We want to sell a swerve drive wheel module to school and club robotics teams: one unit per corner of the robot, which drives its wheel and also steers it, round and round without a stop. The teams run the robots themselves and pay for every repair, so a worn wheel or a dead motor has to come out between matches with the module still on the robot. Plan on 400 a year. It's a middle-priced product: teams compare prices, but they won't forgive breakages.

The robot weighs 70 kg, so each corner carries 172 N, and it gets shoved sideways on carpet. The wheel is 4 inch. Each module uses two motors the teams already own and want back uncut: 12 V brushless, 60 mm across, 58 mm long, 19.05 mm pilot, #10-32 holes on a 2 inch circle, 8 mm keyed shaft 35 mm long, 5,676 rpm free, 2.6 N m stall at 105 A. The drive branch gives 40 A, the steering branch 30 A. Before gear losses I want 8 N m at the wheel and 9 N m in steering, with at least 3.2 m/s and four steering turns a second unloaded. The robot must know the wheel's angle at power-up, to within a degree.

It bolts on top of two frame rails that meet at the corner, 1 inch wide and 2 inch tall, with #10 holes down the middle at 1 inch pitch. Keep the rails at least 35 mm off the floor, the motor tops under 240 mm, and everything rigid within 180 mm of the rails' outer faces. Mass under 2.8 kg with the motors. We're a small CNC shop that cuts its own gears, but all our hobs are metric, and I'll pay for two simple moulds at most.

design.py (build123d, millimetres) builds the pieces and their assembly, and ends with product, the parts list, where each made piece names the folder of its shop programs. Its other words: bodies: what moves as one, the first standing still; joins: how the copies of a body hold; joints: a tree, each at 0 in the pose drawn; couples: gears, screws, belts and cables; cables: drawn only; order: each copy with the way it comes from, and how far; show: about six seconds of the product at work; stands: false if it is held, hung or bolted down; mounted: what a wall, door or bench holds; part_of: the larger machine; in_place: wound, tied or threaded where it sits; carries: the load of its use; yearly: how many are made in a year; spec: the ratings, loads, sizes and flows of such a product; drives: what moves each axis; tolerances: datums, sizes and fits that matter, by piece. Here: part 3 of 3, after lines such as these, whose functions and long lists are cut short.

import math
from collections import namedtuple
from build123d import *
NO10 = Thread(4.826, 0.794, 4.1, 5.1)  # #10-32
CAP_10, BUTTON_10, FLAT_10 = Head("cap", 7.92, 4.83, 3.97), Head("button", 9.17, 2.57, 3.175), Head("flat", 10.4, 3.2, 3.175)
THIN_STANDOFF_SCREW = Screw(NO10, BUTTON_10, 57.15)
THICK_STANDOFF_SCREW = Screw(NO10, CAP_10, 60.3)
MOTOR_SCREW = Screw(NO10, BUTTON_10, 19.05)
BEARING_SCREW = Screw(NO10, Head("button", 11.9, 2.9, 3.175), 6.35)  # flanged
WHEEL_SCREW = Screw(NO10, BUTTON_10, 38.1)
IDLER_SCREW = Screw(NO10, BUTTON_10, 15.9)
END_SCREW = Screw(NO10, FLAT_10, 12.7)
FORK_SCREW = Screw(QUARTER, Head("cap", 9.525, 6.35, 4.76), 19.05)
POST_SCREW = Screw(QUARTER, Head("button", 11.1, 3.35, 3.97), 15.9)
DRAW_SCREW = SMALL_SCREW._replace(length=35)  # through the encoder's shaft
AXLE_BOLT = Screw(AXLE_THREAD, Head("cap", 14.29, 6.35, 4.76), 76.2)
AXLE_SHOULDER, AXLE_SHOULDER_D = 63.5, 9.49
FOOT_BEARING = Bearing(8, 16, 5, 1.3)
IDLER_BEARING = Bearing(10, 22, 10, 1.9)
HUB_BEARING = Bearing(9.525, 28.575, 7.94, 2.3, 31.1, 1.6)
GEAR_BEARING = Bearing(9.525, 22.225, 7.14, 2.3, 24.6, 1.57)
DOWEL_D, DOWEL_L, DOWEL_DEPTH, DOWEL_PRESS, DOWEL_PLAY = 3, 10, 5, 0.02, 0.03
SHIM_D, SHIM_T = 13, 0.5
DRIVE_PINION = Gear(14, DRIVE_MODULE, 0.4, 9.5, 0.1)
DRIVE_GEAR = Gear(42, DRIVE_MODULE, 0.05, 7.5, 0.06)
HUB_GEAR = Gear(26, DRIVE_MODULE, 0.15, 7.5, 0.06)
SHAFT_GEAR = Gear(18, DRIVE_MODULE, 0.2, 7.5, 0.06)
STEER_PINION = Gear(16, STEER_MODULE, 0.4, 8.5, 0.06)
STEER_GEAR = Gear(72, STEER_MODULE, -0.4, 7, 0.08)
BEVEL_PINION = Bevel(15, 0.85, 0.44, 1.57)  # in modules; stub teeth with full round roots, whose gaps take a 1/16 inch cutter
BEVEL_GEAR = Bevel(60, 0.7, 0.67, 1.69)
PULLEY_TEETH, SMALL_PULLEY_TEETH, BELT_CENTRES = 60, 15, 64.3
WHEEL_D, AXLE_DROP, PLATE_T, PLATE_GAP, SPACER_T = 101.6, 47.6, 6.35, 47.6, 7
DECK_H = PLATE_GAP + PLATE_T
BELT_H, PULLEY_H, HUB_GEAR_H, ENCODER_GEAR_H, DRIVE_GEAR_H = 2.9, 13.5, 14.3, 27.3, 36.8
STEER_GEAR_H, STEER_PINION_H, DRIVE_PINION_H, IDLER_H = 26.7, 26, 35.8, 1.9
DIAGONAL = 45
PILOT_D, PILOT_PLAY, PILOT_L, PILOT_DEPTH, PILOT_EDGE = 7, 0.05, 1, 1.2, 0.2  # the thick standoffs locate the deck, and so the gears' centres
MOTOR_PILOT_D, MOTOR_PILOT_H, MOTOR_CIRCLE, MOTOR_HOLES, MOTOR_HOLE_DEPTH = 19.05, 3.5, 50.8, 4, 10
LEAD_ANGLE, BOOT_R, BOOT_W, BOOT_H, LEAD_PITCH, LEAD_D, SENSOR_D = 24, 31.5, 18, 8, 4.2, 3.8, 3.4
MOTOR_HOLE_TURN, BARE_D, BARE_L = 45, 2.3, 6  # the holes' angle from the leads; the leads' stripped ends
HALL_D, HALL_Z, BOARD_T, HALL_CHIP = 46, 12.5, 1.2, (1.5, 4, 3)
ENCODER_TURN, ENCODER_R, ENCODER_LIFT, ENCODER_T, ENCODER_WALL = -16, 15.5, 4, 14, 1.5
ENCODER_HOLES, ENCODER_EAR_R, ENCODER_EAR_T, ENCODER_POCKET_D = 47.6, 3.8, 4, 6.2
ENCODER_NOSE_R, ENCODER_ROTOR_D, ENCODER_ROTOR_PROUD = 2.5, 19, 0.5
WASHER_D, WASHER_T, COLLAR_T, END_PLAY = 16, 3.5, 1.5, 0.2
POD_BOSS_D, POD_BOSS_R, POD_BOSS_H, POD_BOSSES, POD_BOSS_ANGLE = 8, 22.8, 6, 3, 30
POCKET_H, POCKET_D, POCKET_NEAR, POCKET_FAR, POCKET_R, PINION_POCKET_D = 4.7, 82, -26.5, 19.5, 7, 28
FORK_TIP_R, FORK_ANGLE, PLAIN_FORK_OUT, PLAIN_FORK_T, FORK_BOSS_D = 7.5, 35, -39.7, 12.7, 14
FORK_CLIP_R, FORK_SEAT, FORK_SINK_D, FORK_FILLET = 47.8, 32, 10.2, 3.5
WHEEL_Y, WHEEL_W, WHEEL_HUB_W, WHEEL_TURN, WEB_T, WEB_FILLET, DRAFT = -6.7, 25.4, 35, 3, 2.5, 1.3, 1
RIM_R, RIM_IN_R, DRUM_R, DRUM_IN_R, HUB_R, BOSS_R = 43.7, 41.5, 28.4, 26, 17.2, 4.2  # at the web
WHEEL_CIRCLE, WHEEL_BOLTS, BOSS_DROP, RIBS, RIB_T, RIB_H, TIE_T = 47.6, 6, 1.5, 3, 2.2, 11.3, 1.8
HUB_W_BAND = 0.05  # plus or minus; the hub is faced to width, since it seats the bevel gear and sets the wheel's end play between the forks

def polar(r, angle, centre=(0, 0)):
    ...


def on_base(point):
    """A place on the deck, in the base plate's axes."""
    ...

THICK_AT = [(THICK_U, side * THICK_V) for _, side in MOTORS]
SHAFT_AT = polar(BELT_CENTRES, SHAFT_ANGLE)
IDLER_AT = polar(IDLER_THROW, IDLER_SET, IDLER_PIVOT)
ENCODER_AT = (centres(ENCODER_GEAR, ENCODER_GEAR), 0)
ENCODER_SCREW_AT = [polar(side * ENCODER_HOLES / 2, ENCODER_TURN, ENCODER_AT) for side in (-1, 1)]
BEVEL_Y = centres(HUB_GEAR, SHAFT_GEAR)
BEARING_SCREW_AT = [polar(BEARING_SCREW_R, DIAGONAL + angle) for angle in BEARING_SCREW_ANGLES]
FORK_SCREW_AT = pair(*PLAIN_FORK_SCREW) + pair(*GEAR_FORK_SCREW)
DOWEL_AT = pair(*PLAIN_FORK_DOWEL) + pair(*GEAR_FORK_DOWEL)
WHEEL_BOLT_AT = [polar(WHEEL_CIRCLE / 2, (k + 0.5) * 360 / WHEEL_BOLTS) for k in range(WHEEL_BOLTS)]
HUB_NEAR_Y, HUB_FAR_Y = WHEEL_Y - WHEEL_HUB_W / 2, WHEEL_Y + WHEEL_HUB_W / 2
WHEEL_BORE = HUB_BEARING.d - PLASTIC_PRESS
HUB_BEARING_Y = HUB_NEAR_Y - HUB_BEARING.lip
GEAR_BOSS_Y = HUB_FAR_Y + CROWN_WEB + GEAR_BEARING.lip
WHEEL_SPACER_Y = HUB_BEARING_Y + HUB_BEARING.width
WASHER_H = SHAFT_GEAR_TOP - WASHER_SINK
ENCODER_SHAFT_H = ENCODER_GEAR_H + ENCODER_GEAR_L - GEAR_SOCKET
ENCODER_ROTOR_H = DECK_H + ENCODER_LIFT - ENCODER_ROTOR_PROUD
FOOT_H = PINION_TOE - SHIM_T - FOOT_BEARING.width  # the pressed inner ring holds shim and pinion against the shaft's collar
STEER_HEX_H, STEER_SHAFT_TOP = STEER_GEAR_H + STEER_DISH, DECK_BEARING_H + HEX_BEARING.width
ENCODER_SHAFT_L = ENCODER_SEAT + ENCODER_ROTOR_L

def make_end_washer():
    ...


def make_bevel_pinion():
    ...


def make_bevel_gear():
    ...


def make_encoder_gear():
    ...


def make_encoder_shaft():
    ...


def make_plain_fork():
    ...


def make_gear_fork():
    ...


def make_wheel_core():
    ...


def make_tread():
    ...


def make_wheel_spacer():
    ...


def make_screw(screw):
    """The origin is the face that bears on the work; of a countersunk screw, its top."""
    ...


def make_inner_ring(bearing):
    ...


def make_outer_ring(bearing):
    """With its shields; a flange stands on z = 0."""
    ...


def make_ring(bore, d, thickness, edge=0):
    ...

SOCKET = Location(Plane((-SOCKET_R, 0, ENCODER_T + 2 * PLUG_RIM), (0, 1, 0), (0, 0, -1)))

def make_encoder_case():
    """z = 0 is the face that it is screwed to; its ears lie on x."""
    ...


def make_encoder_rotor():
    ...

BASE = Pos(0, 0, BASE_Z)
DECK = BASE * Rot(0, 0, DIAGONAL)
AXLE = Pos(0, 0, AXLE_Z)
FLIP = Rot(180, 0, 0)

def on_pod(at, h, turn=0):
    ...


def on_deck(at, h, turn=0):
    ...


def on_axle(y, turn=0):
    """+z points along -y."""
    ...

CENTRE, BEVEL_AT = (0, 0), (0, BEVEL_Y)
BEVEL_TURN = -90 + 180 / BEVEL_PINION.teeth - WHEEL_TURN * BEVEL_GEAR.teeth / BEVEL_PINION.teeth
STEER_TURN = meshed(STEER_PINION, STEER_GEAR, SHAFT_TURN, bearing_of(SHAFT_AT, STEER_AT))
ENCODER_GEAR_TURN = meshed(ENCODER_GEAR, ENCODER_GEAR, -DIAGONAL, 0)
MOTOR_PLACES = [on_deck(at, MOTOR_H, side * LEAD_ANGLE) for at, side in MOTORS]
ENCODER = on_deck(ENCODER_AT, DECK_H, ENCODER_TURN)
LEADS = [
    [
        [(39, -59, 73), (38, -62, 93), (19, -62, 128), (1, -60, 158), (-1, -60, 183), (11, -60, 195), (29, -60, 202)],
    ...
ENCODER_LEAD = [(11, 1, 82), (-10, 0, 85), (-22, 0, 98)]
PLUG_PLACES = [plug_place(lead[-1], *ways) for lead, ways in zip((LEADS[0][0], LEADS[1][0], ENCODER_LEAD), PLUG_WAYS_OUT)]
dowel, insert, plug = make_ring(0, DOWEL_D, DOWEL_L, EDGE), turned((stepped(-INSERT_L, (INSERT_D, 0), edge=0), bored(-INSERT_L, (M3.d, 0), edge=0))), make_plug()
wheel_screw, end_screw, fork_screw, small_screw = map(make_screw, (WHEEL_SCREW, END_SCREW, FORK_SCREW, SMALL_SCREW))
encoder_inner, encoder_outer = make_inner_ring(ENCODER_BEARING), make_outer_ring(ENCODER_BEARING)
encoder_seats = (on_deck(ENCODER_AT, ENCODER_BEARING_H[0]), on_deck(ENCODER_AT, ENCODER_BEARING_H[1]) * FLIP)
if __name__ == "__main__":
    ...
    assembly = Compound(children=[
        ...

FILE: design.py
        on_pod(BEVEL_AT, WASHER_H) * make_end_washer(),  # End washer-1
        on_pod(BEVEL_AT, WASHER_H + WASHER_T) * end_screw,  # End screw-1
        on_pod(BEVEL_AT, -AXLE_DROP, BEVEL_TURN) * make_bevel_pinion(),  # Bevel pinion-1
        on_pod(BEVEL_AT, FOOT_H + FOOT_BEARING.width - AXLE_DROP) * make_ring(FOOT_BEARING.bore, SHIM_D, SHIM_T),  # Shim-1
        on_pod(BEVEL_AT, FOOT_H - AXLE_DROP) * make_outer_ring(FOOT_BEARING),  # Foot bearing outer ring-1
        on_pod(BEVEL_AT, FOOT_H - AXLE_DROP) * make_inner_ring(FOOT_BEARING),  # Foot bearing inner ring-1
        AXLE * make_plain_fork(),  # Plain fork-1
        AXLE * make_gear_fork(),  # Gear fork-1
        *[on_pod(at, DOWEL_DEPTH - DOWEL_L - PLATE_T) * dowel for at in DOWEL_AT],  # Dowel
        *[on_pod(at, FORK_SEAT - AXLE_DROP) * FLIP * fork_screw for at in FORK_SCREW_AT],  # Fork screw
        on_axle(PLAIN_FORK_OUT) * make_screw(AXLE_BOLT),  # Axle bolt-1
        on_axle(WHEEL_Y, WHEEL_TURN) * make_wheel_core(),  # Wheel core-1
        on_axle(WHEEL_Y, WHEEL_TURN) * make_tread(),  # Tread-1
        on_axle(BEVEL_Y, WHEEL_TURN) * make_bevel_gear(),  # Bevel gear-1
        *[on_axle(HUB_NEAR_Y + BOSS_DROP, WHEEL_TURN) * Pos(at) * wheel_screw for at in WHEEL_BOLT_AT],  # Wheel screw
        on_axle(HUB_BEARING_Y) * FLIP * make_outer_ring(HUB_BEARING),  # Hub bearing outer ring-1
        on_axle(HUB_BEARING_Y) * FLIP * make_inner_ring(HUB_BEARING),  # Hub bearing inner ring-1
        on_axle(GEAR_BOSS_Y) * make_outer_ring(GEAR_BEARING),  # Gear bearing outer ring-1
        on_axle(GEAR_BOSS_Y) * make_inner_ring(GEAR_BEARING),  # Gear bearing inner ring-1
        on_axle(WHEEL_SPACER_Y) * FLIP * make_wheel_spacer(),  # Wheel spacer-1
        ENCODER * make_encoder_case(),  # Encoder case-1
        ENCODER * Pos(0, 0, ENCODER_LIFT + ENCODER_WALL) * make_ring(ENCODER_ROTOR_D + 2, 2 * (ENCODER_R - ENCODER_WALL), BOARD_T),  # Encoder board-1
        on_deck(ENCODER_AT, ENCODER_ROTOR_H, ENCODER_GEAR_TURN) * make_encoder_rotor(),  # Encoder rotor-1
        *[on_deck(at, DECK_H + ENCODER_EAR_T) * small_screw for at in ENCODER_SCREW_AT],  # Encoder screw
        on_deck(ENCODER_AT, ENCODER_SHAFT_H, ENCODER_GEAR_TURN) * make_encoder_shaft(),  # Encoder shaft-1
        on_deck(ENCODER_AT, ENCODER_GEAR_H, ENCODER_GEAR_TURN) * make_encoder_gear(),  # Encoder gear-1
        on_deck(ENCODER_AT, ENCODER_SHAFT_H) * insert,  # Encoder insert-1
        on_deck(ENCODER_AT, ENCODER_SHAFT_H + ENCODER_SHAFT_L) * make_screw(DRAW_SCREW),  # Draw screw-1
        *[place * encoder_outer for place in encoder_seats],  # Encoder bearing outer ring
        *[place * encoder_inner for place in encoder_seats],  # Encoder bearing inner ring
    ])


def made(name, material, finish):
    return {name: {"folder": name.lower().replace(" ", "_"), "material": material, "finish": finish}}


def bought_screw(name, label, screw, plain=0):
    thread = {"male": True, "d": screw.thread.d, "pitch": screw.thread.pitch, "from": [0, 0, -plain], "to": [0, 0, -screw.length]}
    return {name: {"bought": label, "material": "alloy steel 42CrMo4", "finish": "blackened steel", "threads": [thread]}}


def bought_bearing(name, label, *grams):
    """grams: of the inner ring, and of the outer one with balls and shields, for a bearing that isn't in the shop's list."""
    return {f"{name} {ring} ring": {"bought": label, **({**STEEL, "grams": grams[k]} if grams else {})} for k, ring in enumerate(("inner", "outer"))}


def tapped(thread, places, z, to):
    return [{"male": False, "d": thread.d, "pitch": thread.pitch, "from": [x, y, z], "to": [x, y, to]} for x, y in places]


def copies(name, count, first=1):
    return [f"{name}-{k}" for k in range(first, first + count)]


def rings(name, k=1):
    return [f"{name} outer ring-{k}", f"{name} inner ring-{k}"]


def spot(place):
    return [round(v, 3) for v in place.position]


def cable(d, finish, start, lead, end=None):
    """From the face of `start`, along its +z, through places on the deck; `end` is the plug that it enters."""
    heading = lambda place: Plane(place).z_dir
    points = [start.position] + [(DECK * Pos(p)).position for p in lead]
    ways = [heading(start)] + [(c - b).normalized() + (b - a).normalized() for a, b, c in zip(points, points[1:], points[2:])]
    ways.append(heading(end) if end else points[-1] - points[-2])
    return {"d": d, "finish": finish, "through": [["frame", [round(v, 2) for v in p], [round(v, 3) for v in w.normalized()]] for p, w in zip(points, ways)]}


def bare_end(lead):
    """The stripped conductor that stands out of a lead's end."""
    body, end, way = lead["through"][-1]
    return {"d": BARE_D, "finish": "copper", "through": [[body, end, way], [body, [round(p + BARE_L * w, 2) for p, w in zip(end, way)], way]]}


def motor_cables(k):
    starts = [MOTOR_PLACES[k] * Pos(BOOT_R, (n - 1.5) * LEAD_PITCH, 0.5 + BOOT_H / 2) * Rot(0, 90, 0) for n in range(4)]
    sensor = cable(SENSOR_D, "#2a2a2a rubber", starts[0], LEADS[k][0], PLUG_PLACES[k])
    phases = [cable(LEAD_D, f"{colour} rubber", start, lead) for colour, start, lead in zip(("#a01418", "black", "#a8a8a8"), starts[1:], LEADS[k][1:])]
    return [sensor, *phases, *map(bare_end, phases)]


def motor_parts(k):
    return [f"Motor {part}-{k}" for part in ("case", "stator", "winding", "Hall board", "rotor")] + copies("Motor bearing", 2, 2 * k - 1)


def put(names, way, travel=40):
    return {"put": [names] if isinstance(names, str) else names, "from": way, "travel": travel}


UP, DOWN, NEAR, FAR = [0, 0, 1], [0, 0, -1], [0, -1, 0], [0, 1, 0]
MOTOR = "NEO sensored brushless motor 12 V 400 W, 5676 rpm, 2.6 N m at 105 A"
ENCODER_UNIT = "through-bore absolute encoder 5 V, 1/2 inch hex"
AL6061, AL7075, GEAR_STEEL = "aluminium 6061-T6", "aluminium 7075-T6", "case-hardening steel 16MnCr5"
BRIGHT, HARD, RED, BLACK = "aluminium", "#8c8c88 anodised aluminium", "#8c080c anodised aluminium", "black anodised"
STEEL = {"material": "bearing steel 100Cr6", "finish": "steel"}
BEVEL_RATIO, BELT_RATIO = BEVEL_GEAR.teeth / BEVEL_PINION.teeth, PULLEY_TEETH / SMALL_PULLEY_TEETH

product = {
    "name": "Coaxial swerve drive module",
    "yearly": 400,
    "part_of": "swerve drive chassis of a competition robot",
    "stands": False,
    "mounted": ["Base plate-1"],
    "pieces": {
        "Base plate": {**made("Base plate", AL6061, BLACK)["Base plate"], "threads": tapped(NO10, BEARING_SCREW_AT, -PLATE_T, 0) + tapped(NO10, map(on_base, THICK_AT), -PLATE_T, -PILOT_DEPTH)},
        **made("Motor plate", AL6061, BRIGHT),
        **made("Thin standoff", AL6061, BRIGHT),
        **made("Thick standoff", AL6061, BRIGHT),
        **made("Motor spacer", "ASA", "#c01014 plastic"),
        **made("Motor bush", AL6061, BRIGHT),
        **made("Spacer sleeve", AL7075, BRIGHT),
        **made("Steering pulley", AL6061, RED),
        **made("Steering shaft", AL7075, HARD),
        **made("Belt flange", AL6061, BRIGHT),
        **made("Idler post", AL7075, BRIGHT),
        **made("Steering gear", AL7075, HARD),
        **made("Steering pinion", GEAR_STEEL, "blackened steel"),
        **made("Drive pinion", GEAR_STEEL, "blackened steel"),
        **made("Pinion spacer", AL6061, BRIGHT),
        **made("Double gear hub", GEAR_STEEL, "blackened steel"),
        **made("Double gear ring", AL7075, HARD),
        **made("Centre post", AL7075, BRIGHT),
        **made("Post spacer", AL6061, BRIGHT),
        **made("Pod gear", "PETG", "black plastic"),
        **made("Bevel shaft", AL7075, BRIGHT),
        **made("Shaft gear", GEAR_STEEL, "blackened steel"),
        **made("End washer", AL6061, BLACK),
        **made("Bevel pinion", GEAR_STEEL, "blackened steel"),
        **made("Bevel gear", GEAR_STEEL, "blackened steel"),
        **made("Plain fork", AL6061, BRIGHT),
        **made("Gear fork", AL6061, BRIGHT),
        **made("Wheel core", "PC", "#3c3c3c plastic"),
        **made("Tread", "TPU", "#909494 rubber"),
        **made("Wheel spacer", AL6061, BRIGHT),
        **made("Encoder shaft", AL6061, BLACK),
        **made("Encoder gear", "PETG", "black plastic"),
        "Motor case": {"bought": MOTOR, "material": AL6061, "finish": "#101010 paint", "grams": 105, "threads": tapped(NO10, [polar(MOTOR_CIRCLE / 2, MOTOR_HOLE_TURN + k * 360 / MOTOR_HOLES) for k in range(MOTOR_HOLES)], 0, MOTOR_HOLE_DEPTH)},
        "Motor stator": {"bought": MOTOR, "material": "electrical steel M270-35A", "finish": "steel", "grams": 95},
        "Motor winding": {"bought": MOTOR, "material": "copper", "finish": "copper", "grams": 65},
        "Motor Hall board": {"bought": MOTOR, "material": "FR4", "finish": "#1c7a3c plastic", "grams": 4},
        "Motor bearing": {"bought": MOTOR, **STEEL, "grams": 3},

        "Motor rotor": {"bought": MOTOR, "material": "steel C45", "finish": "steel", "grams": 150},
        "Encoder case": {"bought": ENCODER_UNIT, "material": "ABS", "finish": "black plastic", "grams": 15},
        "Encoder board": {"bought": ENCODER_UNIT, "material": "FR4", "finish": "#1c7a3c plastic", "grams": 3},
        "Encoder rotor": {"bought": ENCODER_UNIT, "material": "acetal (POM)", "finish": "black plastic", "grams": 5},
        "Sensor plug": {"bought": "JST PH plug, 6 ways", "material": "PA6", "finish": "#b4b4b0 plastic", "grams": 0.5},
        "Belt": {"bought": "toothed belt HTD 340-5M-9, high-torque grade", "material": "rubber CR", "finish": "#3e3e3e rubber", "grams": 12},
        **bought_bearing("Main bearing", "four-point ball bearing KA035XP0, 88.9 x 101.6 x 6.35", 33, 49),
        **bought_bearing("Post bearing", "BEARING 6802"),
        **bought_bearing("Foot bearing", "BEARING 688"),
        **bought_bearing("Hex bearing", "flanged ball bearing, 9.525 hex x 22.225 x 7.14", 4, 10),
        **bought_bearing("Steering bearing", "flanged ball bearing FR4ZZ, 6.35 x 15.875 x 4.98", 1.3, 3.6),
        **bought_bearing("Idler bearing", "double-row ball bearing 3900-2RS, 10 x 22 x 10", 4.5, 12.5),
        **bought_bearing("Encoder bearing", "flanged ball bearing MF128ZZ, 8 x 12 x 3.5", 0.4, 0.8),
        **bought_bearing("Hub bearing", "flanged ball bearing 9.525 x 28.575 x 7.94", 5, 23),
        **bought_bearing("Gear bearing", "flanged ball bearing FR6ZZ, 9.525 x 22.225 x 7.14", 4.5, 9.5),
        **bought_screw("Thin standoff screw", "button head socket screw #10-32 x 2-1/4 inch", THIN_STANDOFF_SCREW, THIN_STANDOFF_SCREW.length - 22),
        **bought_screw("Thick standoff screw", "socket cap screw #10-32 x 2-3/8 inch", THICK_STANDOFF_SCREW, THICK_STANDOFF_SCREW.length - 22),
        **bought_screw("Motor screw", "button head socket screw #10-32 x 3/4 inch", MOTOR_SCREW),
        **bought_screw("Bearing screw", "flanged button head socket screw #10-32 x 1/4 inch", BEARING_SCREW),
        **bought_screw("Wheel screw", "button head socket screw #10-32 x 1-1/2 inch, nylon patch", WHEEL_SCREW, WHEEL_SCREW.length - 22),
        **bought_screw("Idler screw", "button head socket screw #10-32 x 5/8 inch", IDLER_SCREW),
        **bought_screw("End screw", "countersunk socket screw #10-32 x 1/2 inch, nylon patch", END_SCREW, FLAT_10.height),
        **bought_screw("Fork screw", "socket cap screw 1/4-20 x 3/4 inch", FORK_SCREW),
        **bought_screw("Post screw", "button head socket screw 1/4-20 x 5/8 inch", POST_SCREW),
        **bought_screw("Axle bolt", "socket shoulder screw 3/8 x 2-1/2 inch, 5/16-18", AXLE_BOLT, AXLE_SHOULDER),
        "Pod gear screw": {"bought": "ISO4762 M3x10"},
        "Encoder screw": {"bought": "ISO4762 M3x10"},
        "Draw screw": {"bought": "ISO4762 M3x35"},
        "Set screw": {"bought": "ISO4026 M4x4"},
        "Insert": {"bought": "INSERT M3x5"},
        "Encoder insert": {"bought": "INSERT M3x5"},
        "Dowel": {"bought": "ISO2338 3x10"},
        "Idler clip": {"bought": "DIN6799 8"},
        "Key": {"bought": "parallel key DIN 6885 2 x 2 x 8", "material": "steel C45", "finish": "steel"},
        "Shim": {"bought": "shim washer 8 x 13 x 0.5", "material": "spring steel", "finish": "steel"},
        "Retaining ring": {"bought": "push-on retaining ring for an 8 mm shaft", "material": "spring steel", "finish": "blackened steel"},
    },
    "bodies": {
        "frame": ["Base plate-1"],
        "pod": [
            "Steering pulley-1", "Main bearing inner ring-1", "Centre post-1", "Post spacer-1", "Post screw-1", "Pod gear-1", "Hex bearing outer ring-2", "Foot bearing outer ring-1",
            "Plain fork-1", "Gear fork-1", "Axle bolt-1", "Hub bearing inner ring-1", "Gear bearing inner ring-1", "Wheel spacer-1",
            *copies("Post bearing inner ring", 2), *copies("Insert", POD_BOSSES), *copies("Pod gear screw", POD_BOSSES), *copies("Dowel", 4), *copies("Fork screw", 4),
        ],
        "wheel": ["Wheel core-1", "Tread-1", "Bevel gear-1", "Hub bearing outer ring-1", "Gear bearing outer ring-1", *copies("Wheel screw", WHEEL_BOLTS)],
        "bevel shaft": ["Bevel shaft-1", "Shaft gear-1", "End washer-1", "End screw-1", "Bevel pinion-1", "Shim-1", "Hex bearing inner ring-2", "Foot bearing inner ring-1"],
        "double gear": ["Double gear hub-1", "Double gear ring-1", *copies("Post bearing outer ring", 2)],
        "drive motor balls": copies("Motor bearing", 2),
        "drive rotor": ["Motor rotor-1", "Drive pinion-1", "Key-1", "Pinion spacer-1", "Retaining ring-1"],
        "steering shaft": ["Steering shaft-1", "Belt flange-1", "Steering gear-1", "Steering bearing inner ring-1", "Hex bearing inner ring-1"],
        "steering rotor": ["Motor rotor-2", "Steering pinion-1", "Key-2", "Set screw-1"],
        "idler": ["Idler bearing outer ring-1"],
        "encoder shaft": ["Encoder shaft-1", "Encoder gear-1", "Encoder insert-1", "Draw screw-1", "Encoder rotor-1", *copies("Encoder bearing inner ring", 2)],
    },
    "joins": [
        ["Main bearing outer ring-1", "Base plate-1", "press"],
        ["Main bearing inner ring-1", "Steering pulley-1", "press"],
        ["Idler bearing inner ring-1", "Idler post-1", "press"],
        ["Steering bearing inner ring-1", "Steering shaft-1", "press"],
        ["Hex bearing outer ring-1", "Motor plate-1", "press"],
        ["Hex bearing outer ring-2", "Steering pulley-1", "press"],
        ["Foot bearing inner ring-1", "Bevel shaft-1", "press"],
        ["Hub bearing outer ring-1", "Wheel core-1", "press"],
        ["Gear bearing outer ring-1", "Bevel gear-1", "press"],
        ["Post bearing outer ring-1", "Double gear hub-1", "press"],
        ["Post bearing outer ring-2", "Double gear ring-1", "press"],
        *[[ring, "Motor plate-1", "press"] for ring in copies("Encoder bearing outer ring", 2)],
        ["Encoder rotor-1", "Encoder shaft-1", "press"],
        ["Retaining ring-1", "Motor rotor-1", "press"],
        *[[dowel, "Steering pulley-1", "press"] for dowel in copies("Dowel", 4)],
        *[[insert, "Pod gear-1", "press"] for insert in copies("Insert", POD_BOSSES)],  # knurled, and melted in with a hot tip
        ["Encoder insert-1", "Encoder gear-1", "press"],
        ["Tread-1", "Wheel core-1", "overmould"],
        ["Sensor plug-4", "Encoder case-1", "press"],  # a keyed plug, held by its contacts and friction lock, and pulled by hand
    ],
    "joints": [
        {"name": "steer", "type": "hinge", "on": "frame", "moves": "pod", "at": spot(BASE), "axis": UP},
        {"name": "wheel", "type": "hinge", "on": "pod", "moves": "wheel", "at": spot(on_axle(WHEEL_Y)), "axis": FAR},
        {"name": "bevel shaft", "type": "hinge", "on": "pod", "moves": "bevel shaft", "at": spot(on_pod(BEVEL_AT, POCKET_H)), "axis": UP},
        {"name": "double gear", "type": "hinge", "on": "pod", "moves": "double gear", "at": spot(on_pod(CENTRE, DRIVE_GEAR_H)), "axis": UP},
        {"name": "steering share", "type": "hinge", "on": "frame", "moves": "drive motor balls", "at": spot(MOTOR_PLACES[0]), "axis": UP},
        {"name": "drive rotor", "type": "hinge", "on": "drive motor balls", "moves": "drive rotor", "at": spot(MOTOR_PLACES[0]), "axis": UP},
        {"name": "steering shaft", "type": "hinge", "on": "frame", "moves": "steering shaft", "at": spot(on_deck(SHAFT_AT, STEER_HEX_H)), "axis": UP},
        {"name": "steering rotor", "type": "hinge", "on": "frame", "moves": "steering rotor", "at": spot(MOTOR_PLACES[1]), "axis": UP},
        {"name": "idler", "type": "hinge", "on": "frame", "moves": "idler", "at": spot(on_deck(IDLER_AT, IDLER_H + IDLER_BEARING.width / 2)), "axis": UP},
        {"name": "encoder shaft", "type": "hinge", "on": "frame", "moves": "encoder shaft", "at": spot(on_deck(ENCODER_AT, DECK_H)), "axis": UP},
    ],
    "couples": [
        {"follows": "bevel shaft", "drive": "wheel", "ratio": BEVEL_RATIO, "between": ["Bevel pinion-1", "Bevel gear-1"]},
        {"follows": "double gear", "drive": "bevel shaft", "ratio": -SHAFT_GEAR.teeth / HUB_GEAR.teeth, "between": ["Double gear hub-1", "Shaft gear-1"]},
        {"follows": "drive rotor", "drive": "double gear", "ratio": -DRIVE_GEAR.teeth / DRIVE_PINION.teeth, "between": ["Drive pinion-1", "Double gear ring-1"]},
        {"follows": "steering share", "drive": "steer", "ratio": -DRIVE_GEAR.teeth / DRIVE_PINION.teeth, "between": ["Drive pinion-1", "Double gear ring-1"]},
        {"follows": "steering shaft", "drive": "steer", "ratio": BELT_RATIO, "between": ["Steering shaft-1", "Steering pulley-1"], "belt": "Belt-1"},
        {"follows": "idler", "drive": "steer", "between": ["Idler bearing outer ring-1", "Steering pulley-1"], "belt": "Belt-1", "crossed": True},
        {"follows": "steering rotor", "drive": "steering shaft", "ratio": -STEER_GEAR.teeth / STEER_PINION.teeth, "between": ["Steering pinion-1", "Steering gear-1"]},
        {"follows": "encoder shaft", "drive": "steer", "ratio": -1, "between": ["Encoder gear-1", "Pod gear-1"]},
    ],
    # Rated: at the controllers' limits of 20 A (steer) and 40 A (wheel). Peak: the motor's stall torque times the ratio. Both leave out the gears' losses
    # The belt, with six teeth in mesh, is sized for the rating (188 N). The tread skids long before that; only a jammed pod with no current limit sees the peak
    "drives": [
        {"joint": "steer", "by": ["Motor stator-2", "Motor rotor-2"], "rated": 9, "peak": 46.8, "speed": 1890, "brake": False},
        {"joint": "wheel", "by": ["Motor stator-1", "Motor rotor-1"], "rated": 8, "peak": 21.6, "speed": 4098, "brake": False, "with": "steer"},
    ],
    "tolerances": {"Wheel core": {"datums": [[HUB_R - 1, 0, WHEEL_HUB_W / 2], [WHEEL_BORE / 2, 0, 0]], "features": [{"at": [HUB_R - 1, 0, -WHEEL_HUB_W / 2], "place": HUB_W_BAND}]}},
    "carries": [{"on": ["Tread-1"], "newtons": 172, "way": UP}],
    # Supply: the chassis' 12 V battery, through its 120 A main breaker, which cuts all power; the robot controller's stop disables both drives.
    # Drive motor: 12 V, 40 A branch, its own brushless controller on the chassis; three 12 AWG leads, and the Hall board's 5 V, 20 mA sensor cable.
    # Steering motor: 12 V, 30 A branch, a second controller; the same leads and sensor cable.
    # Encoder: 5 V, 20 mA, from a digital input of the robot controller; a six-way cable between the motors. No cable crosses a joint.
    # Battery, breakers and controllers belong to the chassis, so the leads end free, bare or in their plugs
    "cables": [*motor_cables(0), *motor_cables(1), cable(3, "black rubber", ENCODER * SOCKET * FLIP, ENCODER_LEAD, PLUG_PLACES[2])],
    # Last, the metal gears are greased and the belt is kept dry; the grease is not drawn
    "order": [
        {"put": ["Base plate-1"]},
        put(rings("Main bearing"), DOWN),
        put(copies("Bearing screw", len(BEARING_SCREW_AT)), DOWN),
        {"group": "pulley", "steps": [{"put": ["Steering pulley-1"]}, put(rings("Hex bearing", 2), DOWN), put(copies("Dowel", 4), DOWN)]},
        # The main bearing's inner ring is backed from below while the pulley is pressed in.
        put("@pulley", UP),
        {"group": "steering shaft", "steps": [{"put": ["Steering shaft-1"]}, put("Belt flange-1", DOWN), put(rings("Steering bearing"), DOWN)]},
        put("@steering shaft", UP),
        # Without the idler the belt is slack: it goes over the pulley's flange first, and then down over the small pulley, which has none on top.
        {"put": ["Belt-1"], "in_place": "threaded"},
        {"group": "idler", "steps": [{"put": ["Idler post-1"]}, put(rings("Idler bearing"), UP), put("Idler clip-1", [-1, 0, 0])]},
        put("@idler", UP),
        # The idler's post is turned until the belt stands at 100 N a span, and held while its screw is tightened.
        put("Idler screw-1", DOWN),
        {"group": "bevel shaft", "steps": [{"put": ["Bevel shaft-1"]}, put("Bevel pinion-1", DOWN), put("Shim-1", DOWN), put(rings("Foot bearing"), DOWN)]},
        put("@bevel shaft", DOWN, 60),
        put("Shaft gear-1", UP),
        put("End washer-1", UP),
        put("End screw-1", UP),
        {"group": "pod gear", "steps": [{"put": ["Pod gear-1"]}, put(copies("Insert", POD_BOSSES), DOWN)]},
        {"group": "gear ring", "steps": [{"put": ["Double gear ring-1"]}, put(rings("Post bearing", 2), UP)]},
        {"group": "gear hub", "steps": [{"put": ["Double gear hub-1"]}, put(rings("Post bearing", 1), DOWN)]},
        put("@gear hub", UP, 60),
        put("@pod gear", UP),
        put(copies("Pod gear screw", POD_BOSSES), DOWN),
        put("Post spacer-1", UP),
        put("@gear ring", UP),
        put("Centre post-1", UP, 60),
        put("Post screw-1", DOWN),
        put("Gear fork-1", DOWN),
        put(copies("Fork screw", 2, 3), DOWN, 60),
        {"group": "bevel gear", "steps": [{"put": ["Bevel gear-1"]}, put(rings("Gear bearing"), FAR)]},
        {"group": "wheel", "steps": [{"put": ["Wheel core-1"]}, {"put": ["Tread-1"], "in_place": "poured"}, put(rings("Hub bearing"), NEAR), put("Wheel spacer-1", FAR), put("@bevel gear", FAR), put(copies("Wheel screw", WHEEL_BOLTS), NEAR, 50)]},
        {"put": ["@wheel"], "path": [[0, -5.8, 0], [0, 0, -110]]},
        put("Plain fork-1", DOWN, 70),
        put(copies("Fork screw", 2), DOWN, 60),
        put("Axle bolt-1", NEAR, 90),
        put("Steering gear-1", UP),
        put(copies("Thin standoff", 2), UP, 60),
        {"group": "drive motor", "steps": [{"put": motor_parts(1)}, put("Motor bush-1", DOWN), put("Pinion spacer-1", DOWN), put("Key-1", DOWN), put("Drive pinion-1", DOWN), put("Retaining ring-1", DOWN)]},
        {"group": "steering motor", "steps": [{"put": motor_parts(2)}, put("Key-2", DOWN), put("Steering pinion-1", DOWN), put("Set screw-1", [*polar(1, STEER_TURN + DIAGONAL), 0]), put("Motor bush-2", DOWN)]},
        {"group": "deck", "steps": [
            {"put": ["Motor plate-1"]}, put(rings("Hex bearing"), DOWN), put(rings("Encoder bearing", 1), DOWN), put(rings("Encoder bearing", 2), UP),
            put(copies("Motor spacer", 2), UP), put(copies("Spacer sleeve", 4), UP), put("@drive motor", UP, 50), put("@steering motor", UP, 50), put(copies("Motor screw", 4), DOWN),
        ]},
        {"group": "encoder gear", "steps": [{"put": ["Encoder gear-1"]}, put("Encoder insert-1", UP)]},
        put("@encoder gear", [1, 1, 0], 60),
        put(copies("Thick standoff", 2), UP, 60),
        put("@deck", UP, 60),
        put("Encoder shaft-1", UP, 70),
        put("Draw screw-1", UP, 70),
        put(copies("Thick standoff screw", 2), UP, 80),
        put(copies("Thin standoff screw", 2), DOWN, 90),
        put(["Encoder case-1", "Encoder board-1", "Encoder rotor-1"], UP, 70),
        put(copies("Encoder screw", 2), UP, 70),
        put(copies("Sensor plug", 4), UP, 60),
    ],
    "show": [
        {"move": {"wheel": 360}, "seconds": 1.5},
        {"move": {"steer": 90, "wheel": 720}, "seconds": 1.5},
        {"move": {"steer": -180, "wheel": 1080}, "seconds": 2},
        {"move": {"steer": 0, "wheel": 1440}, "seconds": 1.5},
    ],
    "spec": {"grams": 2250, "volts": 12, "loads": [{"joint": "wheel", "newton_metres": 8}, {"joint": "steer", "newton_metres": 9}]},
}
